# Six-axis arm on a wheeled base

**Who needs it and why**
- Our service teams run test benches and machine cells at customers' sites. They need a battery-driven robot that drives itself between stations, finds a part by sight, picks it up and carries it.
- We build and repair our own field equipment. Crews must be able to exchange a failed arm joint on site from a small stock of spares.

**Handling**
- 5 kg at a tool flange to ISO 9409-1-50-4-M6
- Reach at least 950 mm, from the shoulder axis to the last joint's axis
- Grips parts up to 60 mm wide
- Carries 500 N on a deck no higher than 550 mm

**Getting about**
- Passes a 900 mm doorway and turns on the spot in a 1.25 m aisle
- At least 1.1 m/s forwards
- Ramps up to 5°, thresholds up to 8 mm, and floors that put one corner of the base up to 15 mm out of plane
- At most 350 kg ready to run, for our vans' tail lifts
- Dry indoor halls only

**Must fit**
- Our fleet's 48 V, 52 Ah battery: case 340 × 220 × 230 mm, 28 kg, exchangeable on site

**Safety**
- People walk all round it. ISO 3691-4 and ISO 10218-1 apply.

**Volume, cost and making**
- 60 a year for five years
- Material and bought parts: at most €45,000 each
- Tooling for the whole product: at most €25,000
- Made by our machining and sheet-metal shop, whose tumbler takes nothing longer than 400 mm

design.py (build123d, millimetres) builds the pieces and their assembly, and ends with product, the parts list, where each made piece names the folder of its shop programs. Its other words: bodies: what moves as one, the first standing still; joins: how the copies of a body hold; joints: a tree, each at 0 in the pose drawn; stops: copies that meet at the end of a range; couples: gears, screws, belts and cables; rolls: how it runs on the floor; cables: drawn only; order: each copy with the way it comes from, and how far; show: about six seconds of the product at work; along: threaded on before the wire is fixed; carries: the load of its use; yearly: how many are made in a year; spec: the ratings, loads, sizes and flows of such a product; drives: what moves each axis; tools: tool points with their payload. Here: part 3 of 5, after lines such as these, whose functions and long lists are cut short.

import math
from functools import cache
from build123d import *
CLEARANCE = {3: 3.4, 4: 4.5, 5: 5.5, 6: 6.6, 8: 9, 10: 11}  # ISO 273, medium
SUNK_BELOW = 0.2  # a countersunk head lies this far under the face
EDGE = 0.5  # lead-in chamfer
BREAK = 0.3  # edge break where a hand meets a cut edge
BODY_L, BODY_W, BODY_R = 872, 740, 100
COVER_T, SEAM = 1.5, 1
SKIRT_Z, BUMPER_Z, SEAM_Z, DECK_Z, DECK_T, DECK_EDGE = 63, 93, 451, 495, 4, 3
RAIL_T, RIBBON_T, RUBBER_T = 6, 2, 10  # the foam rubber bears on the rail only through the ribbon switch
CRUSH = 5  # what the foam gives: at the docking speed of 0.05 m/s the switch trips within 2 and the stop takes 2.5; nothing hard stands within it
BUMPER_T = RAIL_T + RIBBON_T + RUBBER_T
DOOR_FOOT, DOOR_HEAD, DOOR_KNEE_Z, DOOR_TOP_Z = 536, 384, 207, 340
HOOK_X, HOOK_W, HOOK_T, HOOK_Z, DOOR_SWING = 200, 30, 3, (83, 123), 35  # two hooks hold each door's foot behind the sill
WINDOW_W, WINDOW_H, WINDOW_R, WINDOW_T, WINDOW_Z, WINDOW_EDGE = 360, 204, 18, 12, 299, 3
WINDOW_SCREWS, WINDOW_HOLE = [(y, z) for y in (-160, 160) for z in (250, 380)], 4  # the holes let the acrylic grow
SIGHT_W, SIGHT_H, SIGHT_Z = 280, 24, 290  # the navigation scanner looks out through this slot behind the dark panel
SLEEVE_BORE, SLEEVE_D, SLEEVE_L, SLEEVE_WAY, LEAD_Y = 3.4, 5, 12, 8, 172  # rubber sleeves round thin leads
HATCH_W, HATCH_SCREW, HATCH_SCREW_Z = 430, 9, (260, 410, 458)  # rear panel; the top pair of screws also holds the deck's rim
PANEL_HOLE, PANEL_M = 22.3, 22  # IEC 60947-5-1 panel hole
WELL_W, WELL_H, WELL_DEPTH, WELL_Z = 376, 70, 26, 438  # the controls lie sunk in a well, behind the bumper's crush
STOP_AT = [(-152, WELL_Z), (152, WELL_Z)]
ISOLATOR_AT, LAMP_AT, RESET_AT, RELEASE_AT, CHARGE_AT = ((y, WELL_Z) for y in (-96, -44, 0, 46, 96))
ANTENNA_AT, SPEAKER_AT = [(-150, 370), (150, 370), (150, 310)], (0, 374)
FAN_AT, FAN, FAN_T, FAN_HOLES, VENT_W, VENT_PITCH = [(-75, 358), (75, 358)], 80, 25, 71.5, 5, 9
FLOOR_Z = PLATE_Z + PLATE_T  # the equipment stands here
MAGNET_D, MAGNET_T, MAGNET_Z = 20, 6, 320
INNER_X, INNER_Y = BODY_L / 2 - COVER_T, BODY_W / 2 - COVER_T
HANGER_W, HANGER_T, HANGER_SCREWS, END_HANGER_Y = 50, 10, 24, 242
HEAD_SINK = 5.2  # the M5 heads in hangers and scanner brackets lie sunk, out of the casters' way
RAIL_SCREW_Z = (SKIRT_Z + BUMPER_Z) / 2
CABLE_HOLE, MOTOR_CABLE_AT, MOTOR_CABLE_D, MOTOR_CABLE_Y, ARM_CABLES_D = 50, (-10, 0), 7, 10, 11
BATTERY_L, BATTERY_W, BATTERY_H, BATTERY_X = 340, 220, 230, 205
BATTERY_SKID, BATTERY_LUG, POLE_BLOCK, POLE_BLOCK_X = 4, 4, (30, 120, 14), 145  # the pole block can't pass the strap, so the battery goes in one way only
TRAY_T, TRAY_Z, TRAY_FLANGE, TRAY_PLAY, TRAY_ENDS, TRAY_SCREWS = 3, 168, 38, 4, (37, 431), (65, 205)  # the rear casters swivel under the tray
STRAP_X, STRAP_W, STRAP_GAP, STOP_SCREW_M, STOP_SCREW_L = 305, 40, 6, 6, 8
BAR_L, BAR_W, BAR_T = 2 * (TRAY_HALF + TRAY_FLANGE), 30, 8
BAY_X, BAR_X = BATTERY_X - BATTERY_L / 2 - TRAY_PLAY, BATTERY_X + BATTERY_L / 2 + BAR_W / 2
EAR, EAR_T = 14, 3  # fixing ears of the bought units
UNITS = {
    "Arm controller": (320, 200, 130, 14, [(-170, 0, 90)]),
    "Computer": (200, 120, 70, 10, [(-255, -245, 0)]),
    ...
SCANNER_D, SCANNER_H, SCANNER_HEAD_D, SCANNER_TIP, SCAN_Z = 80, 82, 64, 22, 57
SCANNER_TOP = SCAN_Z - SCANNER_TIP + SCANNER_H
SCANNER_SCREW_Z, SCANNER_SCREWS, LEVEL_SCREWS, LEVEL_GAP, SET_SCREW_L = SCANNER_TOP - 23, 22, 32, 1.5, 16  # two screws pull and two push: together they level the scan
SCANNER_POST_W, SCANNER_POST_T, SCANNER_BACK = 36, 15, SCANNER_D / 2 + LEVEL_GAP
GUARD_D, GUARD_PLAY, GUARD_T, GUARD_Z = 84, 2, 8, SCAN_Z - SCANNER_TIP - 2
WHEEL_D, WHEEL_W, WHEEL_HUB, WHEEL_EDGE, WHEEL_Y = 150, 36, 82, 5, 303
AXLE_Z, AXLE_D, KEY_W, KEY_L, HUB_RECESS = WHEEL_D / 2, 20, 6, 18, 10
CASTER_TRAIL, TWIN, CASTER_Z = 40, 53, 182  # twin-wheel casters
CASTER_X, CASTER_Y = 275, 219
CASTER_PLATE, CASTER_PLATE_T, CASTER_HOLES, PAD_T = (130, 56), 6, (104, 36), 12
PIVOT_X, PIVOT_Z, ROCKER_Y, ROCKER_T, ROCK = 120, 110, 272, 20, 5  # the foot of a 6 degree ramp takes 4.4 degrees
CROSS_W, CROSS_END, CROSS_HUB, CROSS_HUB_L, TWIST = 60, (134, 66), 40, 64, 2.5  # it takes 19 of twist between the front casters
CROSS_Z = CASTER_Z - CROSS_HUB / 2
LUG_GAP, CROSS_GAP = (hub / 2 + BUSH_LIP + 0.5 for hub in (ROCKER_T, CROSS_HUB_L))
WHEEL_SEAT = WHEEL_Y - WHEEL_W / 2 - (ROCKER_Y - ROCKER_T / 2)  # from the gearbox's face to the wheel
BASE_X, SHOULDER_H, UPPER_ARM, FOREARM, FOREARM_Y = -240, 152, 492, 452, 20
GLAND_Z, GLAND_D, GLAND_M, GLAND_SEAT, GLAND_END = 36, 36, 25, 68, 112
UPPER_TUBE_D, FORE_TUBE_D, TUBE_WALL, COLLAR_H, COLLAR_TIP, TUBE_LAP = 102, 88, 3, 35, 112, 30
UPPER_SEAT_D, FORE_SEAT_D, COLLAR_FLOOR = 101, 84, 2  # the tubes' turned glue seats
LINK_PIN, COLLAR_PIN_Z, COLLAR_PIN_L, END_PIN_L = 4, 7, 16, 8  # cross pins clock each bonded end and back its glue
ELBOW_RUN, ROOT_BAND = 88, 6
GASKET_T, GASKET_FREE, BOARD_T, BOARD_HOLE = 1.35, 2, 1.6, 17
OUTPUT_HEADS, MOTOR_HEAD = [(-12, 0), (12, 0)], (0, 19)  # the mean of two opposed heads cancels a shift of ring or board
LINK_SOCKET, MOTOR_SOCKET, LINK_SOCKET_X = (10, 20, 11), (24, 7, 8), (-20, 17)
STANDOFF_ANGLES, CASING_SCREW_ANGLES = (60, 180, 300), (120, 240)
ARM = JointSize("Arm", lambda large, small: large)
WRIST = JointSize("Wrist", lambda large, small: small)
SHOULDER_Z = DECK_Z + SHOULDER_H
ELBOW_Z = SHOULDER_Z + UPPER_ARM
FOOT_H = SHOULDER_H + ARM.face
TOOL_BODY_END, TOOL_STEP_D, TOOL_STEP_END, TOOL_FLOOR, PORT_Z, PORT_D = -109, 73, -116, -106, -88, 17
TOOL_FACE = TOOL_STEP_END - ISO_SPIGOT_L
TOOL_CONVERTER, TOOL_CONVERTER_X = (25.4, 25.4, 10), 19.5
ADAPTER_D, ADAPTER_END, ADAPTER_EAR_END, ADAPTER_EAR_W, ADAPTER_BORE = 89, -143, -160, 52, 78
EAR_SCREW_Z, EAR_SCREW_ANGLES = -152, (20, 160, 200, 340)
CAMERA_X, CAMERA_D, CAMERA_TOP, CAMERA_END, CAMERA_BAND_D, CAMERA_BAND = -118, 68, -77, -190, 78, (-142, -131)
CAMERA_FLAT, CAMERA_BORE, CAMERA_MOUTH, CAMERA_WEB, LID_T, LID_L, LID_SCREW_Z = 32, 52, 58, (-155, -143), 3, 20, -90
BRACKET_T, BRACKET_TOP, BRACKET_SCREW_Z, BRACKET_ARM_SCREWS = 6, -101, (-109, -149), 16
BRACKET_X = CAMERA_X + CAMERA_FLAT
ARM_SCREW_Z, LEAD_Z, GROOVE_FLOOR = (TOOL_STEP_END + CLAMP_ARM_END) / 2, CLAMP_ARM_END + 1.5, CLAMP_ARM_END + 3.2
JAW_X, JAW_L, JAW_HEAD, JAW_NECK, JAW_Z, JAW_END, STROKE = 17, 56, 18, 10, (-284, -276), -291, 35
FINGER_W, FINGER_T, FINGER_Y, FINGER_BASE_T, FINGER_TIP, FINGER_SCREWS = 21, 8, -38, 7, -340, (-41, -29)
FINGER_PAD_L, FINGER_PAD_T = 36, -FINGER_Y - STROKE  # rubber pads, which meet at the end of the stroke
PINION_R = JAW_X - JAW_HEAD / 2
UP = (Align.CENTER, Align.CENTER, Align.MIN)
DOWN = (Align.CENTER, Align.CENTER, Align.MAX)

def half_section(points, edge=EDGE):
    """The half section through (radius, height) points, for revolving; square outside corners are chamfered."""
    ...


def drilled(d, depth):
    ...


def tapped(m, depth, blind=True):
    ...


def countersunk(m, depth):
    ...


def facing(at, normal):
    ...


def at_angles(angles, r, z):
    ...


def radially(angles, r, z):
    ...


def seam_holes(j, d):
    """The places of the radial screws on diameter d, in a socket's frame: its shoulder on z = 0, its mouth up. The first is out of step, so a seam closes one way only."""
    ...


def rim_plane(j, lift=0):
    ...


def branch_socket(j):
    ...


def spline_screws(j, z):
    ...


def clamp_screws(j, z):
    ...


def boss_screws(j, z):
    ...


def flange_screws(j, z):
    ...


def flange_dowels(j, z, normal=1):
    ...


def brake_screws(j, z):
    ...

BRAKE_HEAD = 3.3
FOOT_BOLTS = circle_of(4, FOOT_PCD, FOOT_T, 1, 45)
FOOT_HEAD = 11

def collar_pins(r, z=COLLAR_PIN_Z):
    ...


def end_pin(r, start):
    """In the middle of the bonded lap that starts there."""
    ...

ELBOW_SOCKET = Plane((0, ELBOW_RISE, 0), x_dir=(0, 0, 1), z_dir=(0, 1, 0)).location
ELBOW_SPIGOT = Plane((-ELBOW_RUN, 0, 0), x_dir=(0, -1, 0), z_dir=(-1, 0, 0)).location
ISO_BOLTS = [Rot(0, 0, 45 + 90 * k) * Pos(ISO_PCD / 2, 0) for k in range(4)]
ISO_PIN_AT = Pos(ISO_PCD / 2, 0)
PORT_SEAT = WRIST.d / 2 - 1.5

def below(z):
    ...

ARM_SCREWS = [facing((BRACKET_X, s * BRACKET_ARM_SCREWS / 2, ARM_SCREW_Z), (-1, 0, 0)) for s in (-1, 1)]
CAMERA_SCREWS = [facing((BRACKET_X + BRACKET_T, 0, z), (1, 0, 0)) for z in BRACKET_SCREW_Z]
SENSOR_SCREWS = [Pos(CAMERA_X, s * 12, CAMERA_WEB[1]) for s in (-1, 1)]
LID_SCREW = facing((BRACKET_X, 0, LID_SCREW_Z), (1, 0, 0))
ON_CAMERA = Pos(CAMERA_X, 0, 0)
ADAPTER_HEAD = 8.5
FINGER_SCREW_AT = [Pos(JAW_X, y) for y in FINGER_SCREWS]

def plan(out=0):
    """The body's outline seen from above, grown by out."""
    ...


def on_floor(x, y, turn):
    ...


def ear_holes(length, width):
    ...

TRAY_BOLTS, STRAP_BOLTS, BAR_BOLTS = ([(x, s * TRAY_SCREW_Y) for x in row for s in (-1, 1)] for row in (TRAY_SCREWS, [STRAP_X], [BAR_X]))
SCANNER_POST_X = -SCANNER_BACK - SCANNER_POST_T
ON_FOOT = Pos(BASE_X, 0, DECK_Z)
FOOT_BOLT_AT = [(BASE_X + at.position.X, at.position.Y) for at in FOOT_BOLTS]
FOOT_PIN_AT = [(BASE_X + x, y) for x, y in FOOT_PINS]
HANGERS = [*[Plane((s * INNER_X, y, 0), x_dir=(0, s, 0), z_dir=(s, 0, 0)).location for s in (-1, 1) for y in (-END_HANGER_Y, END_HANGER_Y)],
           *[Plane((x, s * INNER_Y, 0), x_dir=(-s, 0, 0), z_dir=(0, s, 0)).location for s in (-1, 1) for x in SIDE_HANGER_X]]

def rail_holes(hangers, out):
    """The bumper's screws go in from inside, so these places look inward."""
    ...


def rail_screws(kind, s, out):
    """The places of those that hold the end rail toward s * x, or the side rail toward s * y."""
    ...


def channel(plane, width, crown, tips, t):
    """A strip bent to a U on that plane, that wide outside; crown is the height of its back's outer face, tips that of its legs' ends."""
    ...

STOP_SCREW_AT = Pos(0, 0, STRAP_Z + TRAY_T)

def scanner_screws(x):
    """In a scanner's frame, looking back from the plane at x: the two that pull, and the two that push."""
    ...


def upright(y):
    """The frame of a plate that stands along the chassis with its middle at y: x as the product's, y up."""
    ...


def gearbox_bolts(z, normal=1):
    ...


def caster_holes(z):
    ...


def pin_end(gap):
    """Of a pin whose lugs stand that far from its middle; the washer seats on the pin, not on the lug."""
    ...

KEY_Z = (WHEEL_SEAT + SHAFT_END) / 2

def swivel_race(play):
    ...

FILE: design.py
@cache
def make_caster_plate():
    """Its top lies on z = 0."""
    with BuildPart() as plate:
        with BuildSketch():
            RectangleRounded(*CASTER_PLATE, 8)
        extrude(amount=-CASTER_PLATE_T)
        revolve(half_section([(0, -1), *swivel_race(0)[1:]], 0), Axis.Z)
        with Locations(caster_holes(0)):
            drilled(CLEARANCE[8], CASTER_PLATE_T)
    return plate.part


@cache
def make_caster_leg():
    """Swivel head, leg and axle, in the frame of the plate; the wheels trail toward +x."""
    axle, head, half = AXLE_Z - CASTER_Z, -CASTER_PLATE_T - 24, TWIN - WHEEL_W / 2 - 0.1
    end = half + WHEEL_W - HUB_RECESS + 0.2
    with BuildPart() as leg:
        revolve(half_section([(0, head), (38, head), (38, -CASTER_PLATE_T - 0.5), (26.05, -CASTER_PLATE_T - 0.5), *swivel_race(0.05)[2:]]), Axis.Z)
        with BuildSketch(Plane.XZ):
            Polygon((-30, head + 1), (CASTER_TRAIL - 20, axle), (CASTER_TRAIL + 20, axle), (30, head + 1), align=None)
            with Locations((CASTER_TRAIL, axle)):
                Circle(20)
        extrude(amount=12, both=True)
        with Locations(facing((CASTER_TRAIL, 0, axle), (0, 1, 0))):
            Cylinder(15, 2 * half)
            Cylinder(AXLE_D / 2, 2 * end)
            with Locations((0, 0, end + 2), (0, 0, -end - 2)):
                Cylinder(14, 4)
    return leg.part


# ================================================================ covers and bumper
def wall(inner, outer):
    """The band between two outlines of the body."""
    with BuildSketch() as band:
        add(plan(outer))
        add(plan(inner), mode=Mode.SUBTRACT)
    return band.sketch


def cut_edges(sheet, t=COVER_T):
    """The edges of a cover or rail, t thick, where its cut faces meet its two skins."""
    cuts = sheet.faces().filter_by(lambda f: 2 * f.area < 1.01 * t * sum(e.length for e in f.edges()))
    return cuts.edges().filter_by(lambda e: abs(e.length - t) > 0.01)


def door_outline(out=0):
    """In the plane of the side: x along the chassis, y up."""
    foot, head, top = DOOR_FOOT / 2 + out, DOOR_HEAD / 2 + out, DOOR_TOP_Z + out
    with BuildSketch() as outline:
        Polygon((foot, BUMPER_Z), (head, DOOR_KNEE_Z), (head, top), (-head, top), (-head, DOOR_KNEE_Z), (-foot, BUMPER_Z), align=None)
    return outline.sketch


def sight_slot():
    """In the plane of the front: x across the chassis, y up."""
    with BuildSketch() as slot:
        with Locations((0, SIGHT_Z)):
            SlotOverall(SIGHT_W, SIGHT_H)
    return slot.sketch


def open_at_the_rear():
    with Locations((BODY_L / 2, 0, 0)):
        Box(BODY_R, HATCH_W + SEAM, DECK_Z, align=UP, mode=Mode.SUBTRACT)


def on_rear(y, z, out=0):
    return Plane((BODY_L / 2 + out, y, z), x_dir=(0, 1, 0), z_dir=(1, 0, 0)).location


COVER_SCREWS, RIM_SCREWS = ([(s * (HATCH_W / 2 + HATCH_SCREW), z) for s in (-1, 1) for z in row] for row in (HATCH_SCREW_Z[:-1], HATCH_SCREW_Z[-1:]))
HATCH_SCREWS = [(s * (HATCH_W / 2 - HATCH_SCREW), z) for s in (-1, 1) for z in HATCH_SCREW_Z]
WINDOW_SCREW_AT = [facing((-INNER_X, y, z), (1, 0, 0)) for y, z in WINDOW_SCREWS]


@cache
def make_body_cover():
    with BuildPart() as cover:
        extrude(Pos(0, 0, SKIRT_Z) * wall(-COVER_T, 0), amount=SEAM_Z - SEAM - SKIRT_Z)
        open_at_the_rear()
        extrude(Plane.XZ * door_outline(SEAM), amount=BODY_W, both=True, mode=Mode.SUBTRACT)
        chamfer(cut_edges(cover), BREAK)
        extrude(Plane.YZ * sight_slot(), amount=-BODY_L, mode=Mode.SUBTRACT)
        with Locations(rail_holes(HANGERS, 0)):
            drilled(CLEARANCE[6], COVER_T)
        with Locations(WINDOW_SCREW_AT):
            drilled(WINDOW_HOLE, COVER_T)
        with Locations([on_rear(*at) for at in COVER_SCREWS]):
            drilled(CLEARANCE[4], COVER_T)
        with Locations(END_LEAD, *[facing((0, s * BODY_W / 2, RAIL_SCREW_Z), (0, s, 0)) for s in (-1, 1)]):
            drilled(SLEEVE_WAY, COVER_T)
    return cover.part


END_LEAD = facing((-BODY_L / 2, LEAD_Y, RAIL_SCREW_Z), (-1, 0, 0))
DOOR_LEDGE, LEDGE_R = BUMPER_T - CRUSH - 1, 5  # the ledge stops short of the bumper's face, behind the crushed foam
DOOR_HEEL = DOOR_FOOT / 2 - 4  # the ledge and its bend are square


@cache
def make_door():
    """The door of the side toward -y."""
    mid, ledge = COVER_T / 2 - BODY_W / 2, BUMPER_Z + COVER_T / 2
    with BuildPart() as door:
        with BuildSketch(Plane.YZ):
            with BuildLine():
                FilletPolyline((mid, DOOR_TOP_Z), (mid, ledge), (-BODY_W / 2 - DOOR_LEDGE, ledge), radius=1.5 * COVER_T)
            trace(line_width=COVER_T)
        extrude(amount=DOOR_HEEL, both=True)
        extrude(Plane.XZ * door_outline(), amount=BODY_W, dir=(0, -1, 0), mode=Mode.INTERSECT)
        fillet(door.faces().sort_by(Axis.Y)[0].edges().filter_by(Axis.Z), LEDGE_R)
        chamfer(cut_edges(door), BREAK)
    return door.part


@cache
def make_door_hook():
    with BuildPart() as hook:
        with BuildSketch():
            RectangleRounded(HOOK_W, HOOK_Z[1] - HOOK_Z[0], 5)
        extrude(amount=HOOK_T)
    return hook.part


PANEL_PARTS, WELL_PARTS = [*ANTENNA_AT, SPEAKER_AT], [*STOP_AT, ISOLATOR_AT, LAMP_AT, RESET_AT, RELEASE_AT, CHARGE_AT]
FAN_SCREWS = [(y + a * FAN_HOLES / 2, z + b * FAN_HOLES / 2) for y, z in FAN_AT for a in (-1, 1) for b in (-1, 1)]


def rear_panel_outline():
    with BuildSketch() as outline:
        with Locations((0, BUMPER_Z + SEAM)):
            RectangleRounded(HATCH_W - SEAM, DECK_Z - DECK_T - BUMPER_Z - 2 * SEAM, 2, align=(Align.CENTER, Align.MIN))
        with Locations((0, WELL_Z)):
            RectangleRounded(WELL_W - 3 * COVER_T, WELL_H - 3 * COVER_T, 6, mode=Mode.SUBTRACT)
        with Locations(PANEL_PARTS):
            Circle(PANEL_HOLE / 2, mode=Mode.SUBTRACT)
        with Locations(HATCH_SCREWS + FAN_SCREWS):
            Circle(CLEARANCE[4] / 2, mode=Mode.SUBTRACT)
        for k in range(-3, 4):
            with Locations([(y, z + k * VENT_PITCH) for y, z in FAN_AT]):
                SlotOverall(round(2 * math.sqrt((FAN / 2 - 3) ** 2 - (k * VENT_PITCH) ** 2)), VENT_W, mode=Mode.SUBTRACT)
    return outline.sketch


@cache
def make_rear_panel():
    """In its own plane: x across the chassis, y up from the floor, its outer face on z = 0."""
    with BuildPart() as panel:
        extrude(rear_panel_outline(), amount=-COVER_T)
        chamfer(cut_edges(panel).filter_by(lambda e: not e.is_closed), BREAK)  # screws and fittings cover the round holes
    return panel.part


@cache
def make_control_well():
    """A folded tray that is welded behind the rear panel's opening; in that panel's frame, moved to its own middle."""
    crown = -WELL_DEPTH - COVER_T
    with BuildPart() as well:
        for plane, width, length in ((Plane.YZ, WELL_H, WELL_W), (Plane.XZ, WELL_W, WELL_H)):
            extrude(channel(plane, width, crown, -COVER_T, COVER_T), amount=length / 2 - 2 * COVER_T, both=True)
        with Locations([(y, 0, -WELL_DEPTH) for y, _ in WELL_PARTS]):
            drilled(PANEL_HOLE, COVER_T)
    return well.part


def deck_outline():
    with BuildSketch() as outline:
        add(plan())
        with Locations((BASE_X, 0)):
            Circle(CABLE_HOLE / 2, mode=Mode.SUBTRACT)
        with Locations(FOOT_BOLT_AT + FOOT_PIN_AT):
            Circle(6, mode=Mode.SUBTRACT)
    return outline.sketch


@cache
def make_deck():
    with BuildPart() as deck:
        extrude(Pos(0, 0, DECK_Z) * deck_outline(), amount=-DECK_T)
        fillet(deck.faces().sort_by(Axis.Z)[-1].outer_wire().edges(), DECK_EDGE)
        chamfer(deck.faces().sort_by(Axis.Z)[0].outer_wire().edges(), BREAK)  # it lies open over the rear panel; elsewhere the rim's weld fills it
    return deck.part


@cache
def make_deck_rim():
    with BuildPart() as rim:
        extrude(Pos(0, 0, SEAM_Z) * wall(-COVER_T, 0), amount=DECK_Z - DECK_T - SEAM_Z)
        open_at_the_rear()
        chamfer(cut_edges(rim), BREAK)
        with Locations([on_rear(*at) for at in RIM_SCREWS]):
            drilled(CLEARANCE[4], COVER_T)
    return rim.part


@cache
def make_window():
    """The dark front panel, of black acrylic that passes infrared; in its own plane, with its back on z = 0."""
    with BuildPart() as window:
        with BuildSketch():
            RectangleRounded(WINDOW_W, WINDOW_H, WINDOW_R)
        extrude(amount=WINDOW_T)
        fillet(window.faces().sort_by(Axis.Z)[-1].edges(), WINDOW_EDGE)
        with Locations([facing((y, z - WINDOW_Z, 0), (0, 0, -1)) for y, z in WINDOW_SCREWS]):
            tapped(3, 7.6)
    return window.part


def bumper_end(inner, outer):
    """The front bumper's band, which runs round both corners to the doors."""
    with BuildSketch(Plane.XY.offset(SKIRT_Z)) as band:
        add(wall(inner, outer))
        split(bisect_by=Plane.YZ.offset(-DOOR_FOOT / 2 - SEAM), keep=Keep.BOTTOM)
    return band.sketch


@cache
def make_end_strip(inner, thickness):
    """The ribbon switch or the rubber of an end bumper."""
    with BuildPart() as strip:
        extrude(bumper_end(inner, inner + thickness), amount=BUMPER_Z - SKIRT_Z)
    return strip.part


@cache
def make_end_rail():
    with BuildPart() as rail:
        extrude(bumper_end(0, RAIL_T), amount=BUMPER_Z - SKIRT_Z)
        chamfer(cut_edges(rail, RAIL_T), BREAK)
        with Locations(rail_screws("End", -1, COVER_T)):
            tapped(5, RAIL_T, blind=False)
        with Locations(END_LEAD * below(0)):
            drilled(SLEEVE_D, RAIL_T)
    return rail.part


SIDE_RAIL_HOLES = [Pos(at.position.X, 0, RAIL_T) for at in rail_screws("Side", -1, 0)]


@cache
def make_side_rail():
    """In its own plane, with its back on z = 0."""
    with BuildPart() as rail:
        Box(DOOR_FOOT, BUMPER_Z - SKIRT_Z, RAIL_T, align=UP)
        chamfer(cut_edges(rail, RAIL_T), BREAK)
        with Locations(SIDE_RAIL_HOLES):
            tapped(5, RAIL_T, blind=False)
        Hole(SLEEVE_D / 2)
    return rail.part


@cache
def make_strip(length, height, thickness):
    """A straight strip, pad or block, with its back on z = 0."""
    with BuildPart() as strip:
        Box(length, height, thickness, align=UP)
    return strip.part


@cache
def make_magnet():
    with BuildPart() as magnet:
        Cylinder(MAGNET_D / 2, MAGNET_T, align=UP)
        with Locations((0, 0, MAGNET_T)):
            countersunk(4, MAGNET_T)
    return magnet.part


# ================================================================ bought electrical units
def ears(length, width):
    with BuildSketch() as foot:
        RectangleRounded(length + 2 * EAR, width if width >= 120 else min(width, 30), 4)
        with Locations([(at.position.X, at.position.Y) for at in ear_holes(length, width)]):
            Circle(CLEARANCE[5] / 2, mode=Mode.SUBTRACT)
    return foot.sketch


TERMINALS = 8  # height of the terminal strip along each unit's top


@cache
def make_unit(name):
    length, width, height, fins, _ = UNITS[name]
    with BuildPart() as unit:
        extrude(ears(length, width), amount=EAR_T)
        with BuildSketch():
            RectangleRounded(length, width, 4)
        extrude(amount=height - TERMINALS)
        if fins:
            with Locations((0, 0, height - TERMINALS)), GridLocations((length - 20) / fins, 1, fins, 1):
                Box(length / fins / 2, width, 6, align=DOWN, mode=Mode.SUBTRACT)
        with Locations((0, 0, height)):
            Box(length - 10, 16, 2 * TERMINALS, align=DOWN)
    return unit.part


@cache
def make_scanner():
    """It hangs head down; the slanted band is its window."""
    r, head, tip = SCANNER_D / 2, SCANNER_HEAD_D / 2, SCAN_Z - SCANNER_TIP
    with BuildPart() as scanner:
        revolve(half_section([(0, SCANNER_TOP), (r, SCANNER_TOP), (r, SCAN_Z + 14), (head - 5, SCAN_Z + 14), (head, SCAN_Z - 12), (head, tip), (0, tip)], 1), Axis.Z)
        with Locations((0, 0, SCANNER_SCREW_Z)):
            Box(r, SCANNER_POST_W, LEVEL_SCREWS + 10, align=(Align.MAX, Align.CENTER, Align.CENTER))
        with Locations(scanner_screws(-r)[0]):
            tapped(5, 11, blind=False)
    return scanner.part


@cache
def make_navigation_scanner():
    length, width, height, _, _ = UNITS["Navigation scanner"]
    r, plane = length / 2, SIGHT_Z - FLOOR_Z
    with BuildPart() as scanner:
        extrude(ears(length, width), amount=EAR_T)
        with BuildSketch():
            RectangleRounded(length, width, 8)
        extrude(amount=plane - 14)
        revolve(half_section([(0, 0), (r - 6, 0), (r - 6, plane - 14), (r - 2, plane + 12), (r - 2, height), (0, height)], 1), Axis.Z)
    return scanner.part


@cache
def make_battery():
    with BuildPart() as battery:
        with BuildSketch(Plane.XY.offset(BATTERY_SKID)):
            RectangleRounded(BATTERY_L, BATTERY_W, 8)
        extrude(amount=BATTERY_H - BATTERY_SKID)
        with GridLocations(1, BATTERY_W - 50, 1, 2):  # plastic skids
            Box(BATTERY_L - 10, 25, BATTERY_SKID, align=UP)
        with Locations((POLE_BLOCK_X, 0, BATTERY_H)):
            Box(*POLE_BLOCK, align=UP)
        with Locations((15 - BATTERY_L / 2, 0, BATTERY_H)):  # the lug that the stop screw catches
            Box(10, 40, BATTERY_LUG, align=UP)
        with Locations((0, 0, BATTERY_H - 45)), GridLocations(1, BATTERY_W, 1, 2):  # a sunk grip in each flank
            Box(120, 44, 35, mode=Mode.SUBTRACT)
        with BuildSketch(Plane.XY.offset(BATTERY_H - 130)):  # the handle that it is drawn by
            with Locations((BATTERY_L / 2, 0)):
                RectangleRounded(72, 140, 14)
                RectangleRounded(56, 120, 7, mode=Mode.SUBTRACT)
        extrude(amount=14)
    return battery.part


PANEL_DEPTH = 38

@cache
def make_panel_part(kind):
    """A device for a 22 mm panel hole: the panel's outer face lies on z = 0."""
    head = {
        "stop": [(15, 0), (15, 10), (11, 10), (11, 18), (20, 18), (20, 26), (14, 31), (0, 32)],
        "isolator": [(24, 0), (24, 8), (16, 10), (16, 14), (0, 14)],
        "socket": [(18, 0), (18, 4), (15, 4), (15, 18), (0, 18)],
        "lamp": [(14.5, 0), (14.5, 5), (12, 12), (6, 15), (0, 15.5)],
        "button": [(14.5, 0), (14.5, 5), (11, 5), (11, 8), (0, 8)],
        "speaker": [(22, 0), (22, 6), (17, 8), (15, 5), (0, 5)],
        "antenna": [(24, 0), (24, 5), (20, 9), (0, 10)],
    }[kind]
    with BuildPart() as part:
        revolve(half_section([(0, -PANEL_DEPTH), (PANEL_M / 2, -PANEL_DEPTH), (PANEL_M / 2, 0), *head]), Axis.Z)
        if kind == "isolator":
            with Locations((0, 0, 14)):
                Box(8, 40, 14, align=UP)
    return part.part


@cache
def make_fan():
    """Its outlet lies on z = 0."""
    with BuildPart() as fan:
        with BuildSketch():
            RectangleRounded(FAN, FAN, 4)
            Circle(FAN / 2 - 2, mode=Mode.SUBTRACT)
            Circle(16)
        extrude(amount=-FAN_T)
        with Locations((0, 0, -FAN_T / 2)), PolarLocations(FAN / 3, 7):  # blades and struts
            Box(FAN / 3 - 1, 1.5, FAN_T - 6, rotation=(35, 0, 0))
        with BuildSketch(Plane.XY.offset(-FAN_T)):  # finger guard
            for r in (34, 28, 22):
                Circle(r)
                Circle(r - 1.6, mode=Mode.SUBTRACT)
            with PolarLocations(0, 2, 45, 180):
                Rectangle(FAN, 2)
        extrude(amount=1.6)
        with GridLocations(FAN_HOLES, FAN_HOLES, 2, 2):
            tapped(4, 12, blind=False)
    return fan.part


# ================================================================ where each copy goes, and in which order
PLACES, BODIES, JOINS, JOINTS, COUPLES, DRIVES, STOPS, CABLES = {}, {"frame": []}, [], [], [], [], [], []
HERE, ABOVE, BELOW = Location(), (0, 0, 1), (0, 0, -1)


def xyz(vector):
    return [round(v, 4) + 0 for v in Vector(vector)]


def point(at, x=0, y=0, z=0):
    return (at * Pos(x, y, z)).position


def axis(at, sign=1):
    return xyz((point(at, z=1) - at.position) * sign)


def put(name, body, places, way=None, travel=60):
    """Books copies of a piece on a body, and gives the step that brings them in from that way."""
    copies = []
    for at in places if isinstance(places, list) else [places]:
        PLACES.setdefault(name, []).append(at)
        copies.append(f"{name}-{len(PLACES[name])}")
    BODIES.setdefault(body, []).extend(copies)
    return {"put": copies, **({"from": list(way), "travel": travel} if way else {})}


def screw_in(kind, m, length, body, places, sunk=0):
    """One step for each direction in which these screws go."""
    ways = {}
    for at in places:
        ways.setdefault(tuple(axis(at)), []).append(at * Pos(0, 0, -SUNK_BELOW * (kind == "Countersunk")))
    return [put(f"{kind} screw M{m}x{length}", body, ats, way, length + sunk + 4) for way, ats in ways.items()]


def round_about(step, *moves):
    """The piece comes in by further moves, given from its place outward."""
    return {"put": step["put"], "path": [xyz(move) for move in (Vector(step["from"]) * step["travel"], *moves)]}


def together(*steps):
    return {**steps[0], "put": [copy for step in steps for copy in step["put"]]}


def built_aside(name, steps, way, travel):
    return [{"group": name, "steps": steps}, {"put": ["@" + name], "from": list(way), "travel": travel}]


def first(step):
    return step["put"][0]


def join(kind, step, other):
    JOINS.extend([copy, first(other), kind] for copy in step["put"])
    return step


def hinge(name, on, moves, at, way, **more):
    JOINTS.append({"name": name, "type": "hinge", "on": on, "moves": moves, "at": xyz(at), "axis": list(way), **more})


# ---------------------------------------------------------------- arm
def frame_at(origin, branch, cap):
    return Plane(origin, x_dir=branch, z_dir=cap).location


WRIST_X, WRIST_Y = BASE_X - FOREARM, FOREARM_Y + WRIST.offset
# name: size, frame, the housing's body, the output's body, range from this pose, gear ratio
AXES = {
    "base": (ARM, frame_at((BASE_X, 0, SHOULDER_Z), (0, 1, 0), (0, 0, 1)), "turret", "frame", (-360, 360), 120),
    "shoulder": (ARM, frame_at((BASE_X, ARM.offset, SHOULDER_Z), (0, 0, 1), (0, 1, 0)), "upper arm", "turret", (-360, 360), 120),
    "elbow": (ARM, frame_at((BASE_X, ARM.offset, ELBOW_Z), (0, 0, -1), (0, 1, 0)), "upper arm", "forearm", (90 - 165, 90 + 165), 100),
    "wrist 1": (WRIST, frame_at((WRIST_X, FOREARM_Y, ELBOW_Z), (1, 0, 0), (0, -1, 0)), "forearm", "wrist", (-360, 360), 100),
    "wrist 2": (WRIST, frame_at((WRIST_X, WRIST_Y, ELBOW_Z), (0, -1, 0), (1, 0, 0)), "wrist", "hand", (-360, 360), 100),
    "wrist 3": (WRIST, frame_at((WRIST_X - WRIST.offset, WRIST_Y, ELBOW_Z), (1, 0, 0), (0, 0, 1)), "hand", "tool", (-360, 360), 100),
}
MOTOR_RPM, GEAR_EFFICIENCY, MOTOR_TORQUE = 3000, {ARM: 0.7, WRIST: 0.8}, {ARM: 2.9, WRIST: 0.42}
# size and ratio of a gear set: its name, its limit for average torque, and the peak that the drive lets through, in N m
GEARS = {(ARM, 120): ("Arm", 281, 353), (ARM, 100): ("Elbow", 281, 333), (WRIST, 100): ("Wrist", 39, 54)}
TOOL = AXES["wrist 3"][1]
ON_ELBOW = Pos(BASE_X, FOREARM_Y, ELBOW_Z)


def branch_of(name):
    j, at = AXES[name][:2]
    return at * branch_socket(j)


# the socket that each joint's output flange enters
SOCKETS = {"base": ON_FOOT * Pos(0, 0, FOOT_H), "shoulder": branch_of("base"), "elbow": ON_ELBOW * ELBOW_SOCKET,
           "wrist 1": branch_of("wrist 2"), "wrist 2": branch_of("wrist 3"), "wrist 3": TOOL * Pos(0, 0, WRIST.face)}
CAPS = []  # they go on last, once the leads are plugged in


def build_joint(name):
    j, at, case, output, limits, ratio = AXES[name]
    gear_set, average, peak = GEARS[j, ratio]
    rotor, up, down = name + " rotor", axis(at), axis(at, -1)
    clocked = at.inverse() * SOCKETS[name] * Pos(0, 0, -j.face)

    def piece(part, body, way=None, travel=60, own=HERE):
        return put(f"{j.name} {part}", body, [at * o for o in own] if isinstance(own, list) else at * own, way, travel)

    def gear(part, body, way, travel, own=HERE):
        return put(f"{gear_set} {part}", body, at * own, way, travel)

    def screws(kind, m, length, body, places):
        return screw_in(kind, m, length, body, [at * p for p in places])

    def ball_bearing(z, way):
        inner = join("press", piece("rotor bearing inner ring", rotor, way, 40, Pos(0, 0, z)), shaft)
        return together(inner, piece("rotor bearing outer ring", case, own=Pos(0, 0, z)))

    housing, spline = piece("housing", case), gear("circular spline", case, down, 80)
    shaft = piece("rotor shaft", rotor)
    magnets = join("glue", piece("motor rotor", rotor, up, 70), shaft)
    casing = piece("motor casing", case)
    stator = join("glue", piece("motor stator", case, down, 45), casing)
    bush = join("press", piece("tail bush", rotor, up, 15, Pos(0, 0, j.shaft_top - j.bush_l)), shaft)
    cam = join("press", gear("wave generator", rotor, down, 80), shaft)  # driven by the flat
    clip = join("snap", piece("circlip", rotor, down, 10, Pos(0, 0, j.cam - j.clip_t)), shaft)
    hub = piece("hub", output, own=clocked)
    dowels = join("press", put(f"Dowel pin {j.dowel_d}x{j.dowel_l}", output, [at * clocked * p for p in flange_dowels(j, j.cross + j.flange_pilot - j.dowel_l / 2)], down, 15), hub)
    cup, tube = gear("flexspline", output, up, 20, clocked), join("press", piece("cable tube", output, up, 30), hub)
    output_ring = join("glue", piece("output encoder ring", output, up, 20), tube)
    clamp, cap = piece("clamp ring", case), piece("cap", case)
    board = piece("drive board", case)
    on_board, over_board = Pos(0, 0, j.board), Pos(0, 0, j.board + BOARD_T)
    PLACES[f"{j.name} drive board"][-1] = at * on_board
    cap_screws = screws("Cap", j.post_m, 10, case, at_angles(STANDOFF_ANGLES, j.post_r, j.cap_seat + j.cap_seat_t))
    boot = join("glue", piece("release boot", case, down, 60, Pos(*j.release, j.top)), cap)
    CAPS.extend([*built_aside(name + " cap", [cap, boot], up, 70), {**cap_screws[0], "travel": 30}])
    # The flexspline enters the circular spline while it is round, and their mesh is seen through the web. The wave generator comes last,
    # from the cap's side, while the rotor is turned slowly.
    steps = [
        housing, spline, *screws("Cap", j.spline_m, j.spline_l, case, spline_screws(j, j.spline)),
        *built_aside(name + " output", [
            hub, dowels, together(piece("crossed roller inner ring", output, down, 25), piece("crossed roller outer ring", case)),
            cup, *screws("Cap", j.boss_m, j.boss_l, output, [clocked * p for p in boss_screws(j, j.boss + j.boss_t)]), tube, piece("V-ring", output, up, 120)], down, 170),
        *built_aside(name + " seal", [clamp, join("press", piece("lip seal", case, down, 10, Pos(0, 0, j.end + 0.5)), clamp)], down, 20),
        *screws("Countersunk", 3, 12, case, clamp_screws(j, j.end)),
        piece("output flange", output, down, 25, clocked),
        *screws("Cap", j.flange_m, j.flange_l, output, [clocked * p for p in flange_screws(j, j.face + j.flange_m + 1)]),
        *built_aside(rotor, [
            shaft, bush, magnets, ball_bearing(j.front_ball, down), ball_bearing(j.rear_ball, up),
            *built_aside(name + " bearing plate", [piece("bearing plate", case), {**piece("O-ring", case, own=Pos(0, 0, j.o_ring)), "in_place": "opened"}], down, 30), cam, clip], up, 140),
        piece("bearing shim", case, up, 50, Pos(0, 0, j.rear_ball + j.ball_w)),
        *built_aside(name + " stator", [casing, together(stator, piece("motor windings", case))], up, 100),
        *screws("Cap", j.post_m, 10, case, at_angles(CASING_SCREW_ANGLES, j.post_r, j.floor + j.casing_t)),
        together(piece("brake body", case, up, 45), piece("brake disc", rotor)),
        *screws("Cap", 3, j.brake_l, case, brake_screws(j, j.brake + j.brake_h - BRAKE_HEAD)),
        piece("board standoff", case, up, 15, at_angles(STANDOFF_ANGLES, j.post_r, j.floor + j.casing_t)),
        piece("motor ring shim", rotor, up, 15, Pos(0, 0, j.shaft_top)), join("glue", piece("motor encoder ring", rotor, up, 25), shaft),
        piece("output ring shim", output, up, 10, Pos(0, 0, j.tube_top)), output_ring, join("press", piece("cable liner", output, up, 10), output_ring),
        *built_aside(name + " board", [
            board,
            join("solder", put("Read head", case, [at * on_board * Pos(*p) for p in (*OUTPUT_HEADS, MOTOR_HEAD)], down, 5), board),
            join("solder", put("Link socket", case, [at * over_board * Pos(x, 0) for x in LINK_SOCKET_X], up, 5), board),
            join("solder", piece("release switch", case, up, 5, over_board * Pos(*j.release)), board),
            join("solder", put("Motor socket", case, at * on_board * Pos(0, -j.lead_r), down, 5), board)], up, 30),
        piece("cap standoff", case, up, 15, at_angles(STANDOFF_ANGLES, j.post_r, j.board + BOARD_T)),
        join("glue", piece("cap gasket", case, up, 70, rim_plane(j).location), housing),
    ]
    # J1 and J2 stand on their output flanges, so their housings turn
    housing_moves = output in ("frame", "turret")
    hinge(name, *((output, case) if housing_moves else (case, output)), point(at, z=j.cross + j.cross_w / 2), up, range=list(limits))
    hinge(rotor, case, rotor, point(at, z=j.stator), up)
    COUPLES.append({"follows": rotor, "drive": name, "ratio": ratio if housing_moves else -ratio, "between": [first(cam), first(cup)], "unit": True})
    rated = min(average, int(MOTOR_TORQUE[j] * ratio * GEAR_EFFICIENCY[j] + 0.01))
    DRIVES.append({"joint": name, "by": [first(stator), first(magnets)], "rated": rated, "peak": peak, "speed": 6 * MOTOR_RPM // ratio, "brake": True})
    return steps


def stretch_on(band, body, at):
    return {**put(band, body, at), "in_place": "opened"}  # a closed ring, slid on beforehand and stretched into place


def close_seam(j, socket, body):
    """The radial screws of a socket, and the band that is stretched over them."""
    return [*screw_in("Countersunk", j.seam_m, j.seam_l, body, [socket * at for at in seam_holes(j, j.lip_d)]), stretch_on(f"{j.name} seam band", body, socket)]


def mount(name, j, socket, body):
    """The next joint, built aside, goes onto a spigot or into a socket."""
    onto_spigot = (socket.position - branch_of(name).position).length < 1
    return [*built_aside(name + " joint", build_joint(name), axis(socket, -1 if onto_spigot else 1), 30), *close_seam(j, socket, body)]


def build_link(name, body, tube, tube_at, ends, pin_l, way):
    """A tube with a piece bonded and pinned on either side; each end is (piece, its place, the frame that looks into the tube, the pins in that frame)."""
    pipe = put(tube, body, tube_at)
    steps = [pipe]
    for end, place, frame, pins in ends:
        piece = join("glue", put(end, body, place, axis(frame, -1), 45), pipe)
        steps += [piece, *[join("press", put(f"Dowel pin {LINK_PIN}x{pin_l}", body, frame * at, axis(frame * at), 20), piece) for at in pins]]
    return built_aside(name, steps, way, 30)


def build_arm():
    root, far, pin_r, flange = ON_ELBOW * ELBOW_SPIGOT, branch_of("wrist 1"), FORE_TUBE_D / 2 - 0.1 - END_PIN_L, put("Tool flange", "tool", TOOL)
    collars = [("Collar", at, at, collar_pins(ARM.socket / 2 - EDGE - COLLAR_PIN_L)) for at in (branch_of("shoulder"), branch_of("elbow"))]
    forearm_ends = [("Elbow", ON_ELBOW, root, end_pin(pin_r, ROOT_BAND)), ("Tube end", far, far, end_pin(pin_r, WRIST.band))]
    steps = [
        *build_joint("base"),
        *mount("shoulder", ARM, branch_of("base"), "turret"),
        *build_link("upper arm link", "upper arm", "Upper arm tube", branch_of("shoulder") * Pos(0, 0, COLLAR_FLOOR), collars, COLLAR_PIN_L, ABOVE),
        *close_seam(ARM, branch_of("shoulder"), "upper arm"),
        *mount("elbow", ARM, branch_of("elbow"), "upper arm"),
        *build_link("forearm link", "forearm", "Forearm tube", root * Pos(0, 0, ROOT_BAND), forearm_ends, END_PIN_L, (0, -1, 0)),
        *close_seam(ARM, SOCKETS["elbow"], "forearm"), stretch_on("Forearm seam band", "forearm", root),
        *mount("wrist 1", WRIST, branch_of("wrist 1"), "forearm"),
        *mount("wrist 2", WRIST, branch_of("wrist 2"), "wrist"),
        *mount("wrist 3", WRIST, branch_of("wrist 3"), "hand"),
        *built_aside("tool flange", [flange, join("glue", put("Tool converter", "tool", TOOL * Pos(TOOL_CONVERTER_X, 0, TOOL_FLOOR), ABOVE, 60), flange)], BELOW, 30),
        *close_seam(WRIST, SOCKETS["wrist 3"], "tool"),
        put("Tool port", "tool", TOOL * radially([180], PORT_SEAT, PORT_Z)[0], (-1, 0, 0), 15),
    ]
    return [
        put("Foot", "frame", ON_FOOT, ABOVE, 30), *screw_in("Cap", 10, 35, "frame", [ON_FOOT * at * Pos(0, 0, -FOOT_HEAD) for at in FOOT_BOLTS]),
        put("Foot gland", "frame", ON_FOOT * radially([0], GLAND_SEAT, GLAND_Z)[0], (1, 0, 0), 45),
        *built_aside("arm", steps, ABOVE, 30), *close_seam(ARM, SOCKETS["base"], "frame"), *CAPS,
    ]


def build_tool():
    def screws(kind, m, length, places, body="tool"):
        return screw_in(kind, m, length, body, [TOOL * at for at in places])

    camera = TOOL * ON_CAMERA
    collar, housing = put("Camera collar", "tool", TOOL), put("Camera housing", "tool", camera)
    bracket = put("Camera bracket", "tool", TOOL, (-1, 0, 0), 10)
    sides = {"near jaw": HERE, "far jaw": Rot(0, 0, 180)}
    body, guide = put("Gripper body", "tool", TOOL), put("Gripper guide", "tool", TOOL)
    jaws = [put("Gripper jaw", jaw, TOOL * turn) for jaw, turn in sides.items()]
    fingers = []
    for jaw, turn in sides.items():
        finger = put("Finger", jaw, TOOL * turn)
        pad = put("Finger pad", jaw, TOOL * turn * frame_at((0, FINGER_Y, FINGER_TIP + FINGER_PAD_L / 2), (1, 0, 0), (0, 1, 0)), BELOW, 40)
        fingers += [*built_aside(first(finger) + " with its pad", [finger, join("glue", pad, finger)], BELOW, 10),
                    *screws("Countersunk", 4, 12, [turn * at * below(JAW_END - FINGER_BASE_T) for at in FINGER_SCREW_AT], jaw)]
    pinion = put("Gripper pinion", "gripper pinion", TOOL)
    for (jaw, turn), copy, sign in zip(sides.items(), jaws, (1, -1)):
        JOINTS.append({"name": jaw, "type": "slide", "on": "tool", "moves": jaw, "at": xyz(point(TOOL * turn, JAW_X, 0, JAW_Z[1])), "axis": [0, sign, 0], "range": [0, STROKE]})
        STOPS.extend({"joint": jaw, "at": end, "between": [first(copy), first(guide)]} for end in (0, STROKE))
    hinge("gripper pinion", "tool", "gripper pinion", point(TOOL, z=JAW_Z[1]), ABOVE)
    COUPLES.append({"follows": "gripper pinion", "drive": "near jaw", "ratio": math.degrees(1 / PINION_R), "between": [first(pinion), first(jaws[0])], "unit": True})
    COUPLES.append({"follows": "far jaw", "drive": "gripper pinion", "ratio": math.radians(PINION_R), "between": [first(jaws[1]), first(pinion)], "unit": True})
    DRIVES.append({"joint": "near jaw", "by": [first(body), first(jaws[0])], "rated": 140, "peak": 215, "speed": 60, "brake": True})
    return [
        *built_aside("camera on its collar", [
            collar, join("press", put("Dowel pin 6x20", "tool", TOOL * ISO_PIN_AT * Pos(0, 0, TOOL_FACE - 14.5), BELOW, 25), collar),
            bracket, *screws("Countersunk", 4, 16, ARM_SCREWS),
            join("press", put("Lead sleeve", "tool", TOOL * facing((BRACKET_X + BRACKET_T, 0, LEAD_Z), (-1, 0, 0)), (-1, 0, 0), 15), bracket),
            *built_aside("camera", [
                housing, put("Depth camera", "tool", camera * Pos(0, 0, CAMERA_WEB[0]), BELOW, 40), *screws("Cap", 3, 16, SENSOR_SCREWS),
                join("glue", put("Ring light", "tool", camera * Pos(0, 0, CAMERA_END), BELOW, 10), housing),
                put("Camera lid", "tool", camera, ABOVE, 25), *screws("Button", 4, 10, [LID_SCREW])], (-1, 0, 0), 20),
            *screws("Countersunk", 4, 12, CAMERA_SCREWS)], BELOW, 50),
        put("Gripper adapter", "tool", TOOL, BELOW, 20), *screws("Cap", 6, 20, [at * below(ADAPTER_END + ADAPTER_HEAD) for at in ISO_BOLTS]),
        *built_aside("gripper", [together(body, guide, *jaws, pinion, put("Gripper lead", "tool", TOOL)), *fingers], BELOW, 30),
        *screws("Countersunk", 4, 12, radially(EAR_SCREW_ANGLES, ADAPTER_D / 2, EAR_SCREW_Z)),
    ]


# ---------------------------------------------------------------- chassis
SIDES = {"left": -1, "right": 1}
ROLLING = []


def motor_frame(s):
    return frame_at((0, s * (ROCKER_Y - ROCKER_T / 2), AXLE_Z), (-s, 0, 0), (0, s, 0))


def fit_caster(name, on, at):
    wheels = []
    hinge(name, on, name, at.position, ABOVE)
    for s, which in ((-1, "a"), (1, "b")):
        wheel, hub = f"{name} wheel {which}", at * facing((CASTER_TRAIL, s * (TWIN - WHEEL_W / 2), AXLE_Z - CASTER_Z), (0, s, 0))
        wheels.append(put("Caster wheel", wheel, hub))
        hinge(wheel, name, wheel, point(hub, z=WHEEL_W / 2), (0, 1, 0))
        ROLLING.append([wheel, first(wheels[-1])])
    return [together(put("Caster plate", on, at, BELOW, 30), put("Caster leg", name, at), *wheels),
            *[round_about(put("Cap screw M8x16", on, at * hole * below(0), BELOW, 17), Vector(axis(at * Rot(0, 90, 0))) * 2 * hole.position.X) for hole in caster_holes(-CASTER_PLATE_T)]]


def pin_in(name, pivot, gap, *moves):
    end = pivot * Pos(0, 0, pin_end(gap))
    pin, washer = put(name, "frame", pivot, axis(pivot, -1), 2 * pin_end(gap) + 5), put("End washer", "frame", end, axis(pivot), 10)
    return [pin, *[round_about(step, *moves) for step in (washer, *screw_in("Cap", 8, 16, "frame", [end * Pos(0, 0, 3)]))]]


def fit_cross_rocker(plate):
    body, pivot = "cross rocker", frame_at((-CASTER_X, 0, CROSS_Z), ABOVE, (-1, 0, 0))
    rocker = put("Cross rocker", body, Pos(-CASTER_X, 0, CASTER_Z))
    hub = join("weld", put("Cross hub", body, pivot, BELOW, 20), rocker)
    hinge(body, "frame", body, pivot.position, (1, 0, 0), range=[-TWIST, TWIST], holds_by="load")  # the casters' loads balance it on the floor
    STOPS.extend({"joint": body, "at": at, "between": [first(rocker), first(plate)]} for at in (-TWIST, TWIST))
    return [
        *built_aside(body, [
            rocker, hub,
            *[join("press", put("Pivot bush", body, facing((k * CROSS_HUB_L / 2 - CASTER_X, 0, CROSS_Z), (k, 0, 0)), (k, 0, 0), 15), hub) for k in (-1, 1)],
            *[step for side, s in SIDES.items() for step in fit_caster(f"front {side} caster", body, Pos(-CASTER_X, s * CASTER_Y, CASTER_Z) * Rot(0, 0, 180))]], BELOW, 190),
        *pin_in("Cross pin", pivot, CROSS_GAP, (0, SCANNER_D, 0), (0, 0, -CROSS_Z)),
    ]


def fit_rocker(side, plate):
    s, body, wheel = SIDES[side], f"{side} rocker", f"{side} wheel"
    out, inward, drive = (0, s, 0), (0, -s, 0), motor_frame(s)
    pivot, caster = facing((PIVOT_X, s * ROCKER_Y, PIVOT_Z), out), Pos(CASTER_X, s * CASTER_Y, CASTER_Z)
    rocker = put("Rocker", body, upright(s * ROCKER_Y))
    pad = join("weld", put("Rocker pad", body, caster if s > 0 else caster * Pos(0, 0, PAD_T) * Rot(180, 0, 0), ABOVE, 20), rocker)
    motor, shaft = put("Gear motor", body, drive, inward, 60), put("Gear motor shaft", wheel, drive)
    tyre = put("Drive wheel", wheel, drive * Pos(0, 0, WHEEL_SEAT), out, 35)
    hinge(body, "frame", body, pivot.position, (0, 1, 0), range=[-ROCK, ROCK], holds_by="load")  # the wheels' loads balance it on the floor
    hinge(wheel, body, wheel, point(drive, z=WHEEL_SEAT + WHEEL_W / 2), (0, 1, 0))
    STOPS.extend({"joint": body, "at": at, "between": [first(piece), first(plate)]} for at, piece in ((-ROCK, pad), (ROCK, rocker)))
    DRIVES.append({"joint": wheel, "by": [first(motor), first(shaft)], "rated": 23, "peak": 60, "speed": round(math.degrees(1300 / AXLE_Z)), "brake": True})
    ROLLING.append([wheel, first(tyre)])
    nut_face = WHEEL_SEAT + WHEEL_W - HUB_RECESS
    return [
        *built_aside(body, [
            rocker, pad,
            *[join("press", put("Pivot bush", body, facing((PIVOT_X, s * ROCKER_Y + k * ROCKER_T / 2, PIVOT_Z), (0, k, 0)), (0, k, 0), 15), rocker) for k in (-1, 1)],
            together(motor, shaft), *screw_in("Cap", 6, 30, body, [drive * at for at in gearbox_bolts(ROCKER_T)]),
            put("Key", wheel, drive * Pos(AXLE_D / 2 - 0.5, 0, KEY_Z), (-s, 0, 0), 10), tyre,
            put("End washer", wheel, drive * Pos(0, 0, nut_face), out, 15), *screw_in("Cap", 8, 20, wheel, [drive * Pos(0, 0, nut_face + 3)]),
            *fit_caster(f"rear {side} caster", body, caster)], BELOW, 160),
        *pin_in("Pivot pin", pivot, LUG_GAP),
    ]


def fix_unit(name, at, length, width):
    return [put(name, "frame", on_floor(*at), ABOVE, 270), *screw_in("Cap", 5, 12, "frame", [on_floor(*at) * hole for hole in ear_holes(length, width)])]


def weld_bracket(name, at, onto):
    bracket = join("weld", put(name, "frame", at, BELOW, 20), onto)
    return [bracket, join("weld", put("Scanner guard", "frame", at, axis(at * Rot(0, 90, 0)), 20), bracket)]


def fit_scanner(at):
    """It is lowered into its guard."""
    outward, inward = (axis(at * Rot(0, 90, 0), sign) for sign in (1, -1))
    tips = scanner_screws(-SCANNER_D / 2 - SET_SCREW_L)[1]
    return [put(f"Set screw M5x{SET_SCREW_L}", "frame", [at * tip for tip in tips], inward, SET_SCREW_L + 4),
            {**put("Laser scanner", "frame", at), "path": [[0, 0, GUARD_T + 2], xyz(Vector(outward) * 2 * SCANNER_D)]},
            *screw_in("Cap", 5, 20, "frame", [at * hole for hole in scanner_screws(SCANNER_POST_X + HEAD_SINK)[0]], HEAD_SINK)]


def build_rear_panel():
    inside, panel = (-1, 0, 0), put("Rear panel", "frame", on_rear(0, 0))
    steps = [panel, join("weld", put("Control well", "frame", on_rear(0, WELL_Z), inside, 20), panel)]

    def seat(at, out=0):
        return on_rear(*at, out - WELL_DEPTH * (at in WELL_PARTS))

    for name, spots in (("Stop button", STOP_AT), ("Antenna", ANTENNA_AT), ("Isolator", [ISOLATOR_AT]), ("Charge socket", [CHARGE_AT]), ("Status lamp", [LAMP_AT]),
                        ("Reset button", [RESET_AT]), ("Brake release button", [RELEASE_AT]), ("Speaker", [SPEAKER_AT])):
        steps.append(put(name, "frame", [seat(at) for at in spots], (1, 0, 0), 70))
    steps += [put("Panel nut", "frame", [seat(at, -COVER_T - 5) for at in PANEL_PARTS + WELL_PARTS], inside, 40), put("Fan", "frame", [on_rear(*at, -COVER_T) for at in FAN_AT], inside, 20),
              *screw_in("Button", 4, 10, "frame", [on_rear(*at) for at in FAN_SCREWS])]
    return [*built_aside("rear panel", steps, (1, 0, 0), 80), *screw_in("Button", 4, 10, "frame", [on_rear(*at) for at in HATCH_SCREWS + COVER_SCREWS + RIM_SCREWS])]


def fit_door(s, turn, magnets):
    """It is hooked over the sill at a slant, and swung shut against its magnets."""
    door, lean = put("Door", "frame", turn), math.radians(DOOR_SWING)
    hooks = put("Door hook", "frame", [turn * frame_at((x, -INNER_Y, sum(HOOK_Z) / 2), (1, 0, 0), (0, 1, 0)) for x in (-HOOK_X, HOOK_X)], (0, -s, 0), 10)
    join("magnet", magnets, door)
    group, step = built_aside(first(door) + " with its hooks", [door, join("weld", hooks, door)], xyz((0, s * math.sin(lean), math.cos(lean))), 60)
    return [group, {**step, "turn": {"at": [0, s * (BODY_W / 2 + DOOR_LEDGE), BUMPER_Z], "axis": [-s, 0, 0], "angle": DOOR_SWING}}]


def fit_bumper(kind, s, at, lead):
    """Rail, ribbon switch and rubber are stuck together on the bench, and come off as one."""
    out = (s, 0, 0) if kind == "End" else (0, s, 0)
    ribbon_at, rubber_at = (at * Pos(0, 0, z * (kind == "Side")) for z in (RAIL_T, RAIL_T + RIBBON_T))
    rail = put(f"{kind} rail", "frame", at)
    sleeve = join("press", put("Lead sleeve", "frame", lead * Pos(0, 0, RAIL_T - SLEEVE_L), out, 15), rail)
    ribbon = join("glue", put(f"{kind} ribbon switch", "frame", ribbon_at, out, 200), rail)
    rubber = join("glue", put(f"{kind} bumper", "frame", rubber_at, out, 200), ribbon)
    return [*built_aside(first(rail) + " bumper", [rail, sleeve, ribbon, rubber], out, 200), *screw_in("Cap", 5, 12, "frame", rail_screws(kind, s, HEAD_SINK - HANGER_T), HEAD_SINK)]


def fit_battery():
    """Through the rear opening, before the rear panel closes it."""
    return [
        put("Battery", "frame", Pos(BATTERY_X, 0, TRAY_Z + TRAY_T), (1, 0, 0), BATTERY_L + 70),
        {**put("Battery stop screw", "frame", Pos(STRAP_X, 0) * STOP_SCREW_AT), "path": [[0, 0, 25], [BODY_L / 2 - STRAP_X + 20, 0, 0]]},
        put("Battery bar", "frame", Pos(BAR_X, 0, FLOOR_Z + TRAY_T), (1, 0, 0), 60), *screw_in("Cap", 8, 25, "frame", [Pos(x, y, FLOOR_Z + TRAY_T + BAR_T) for x, y in BAR_BOLTS]),
    ]
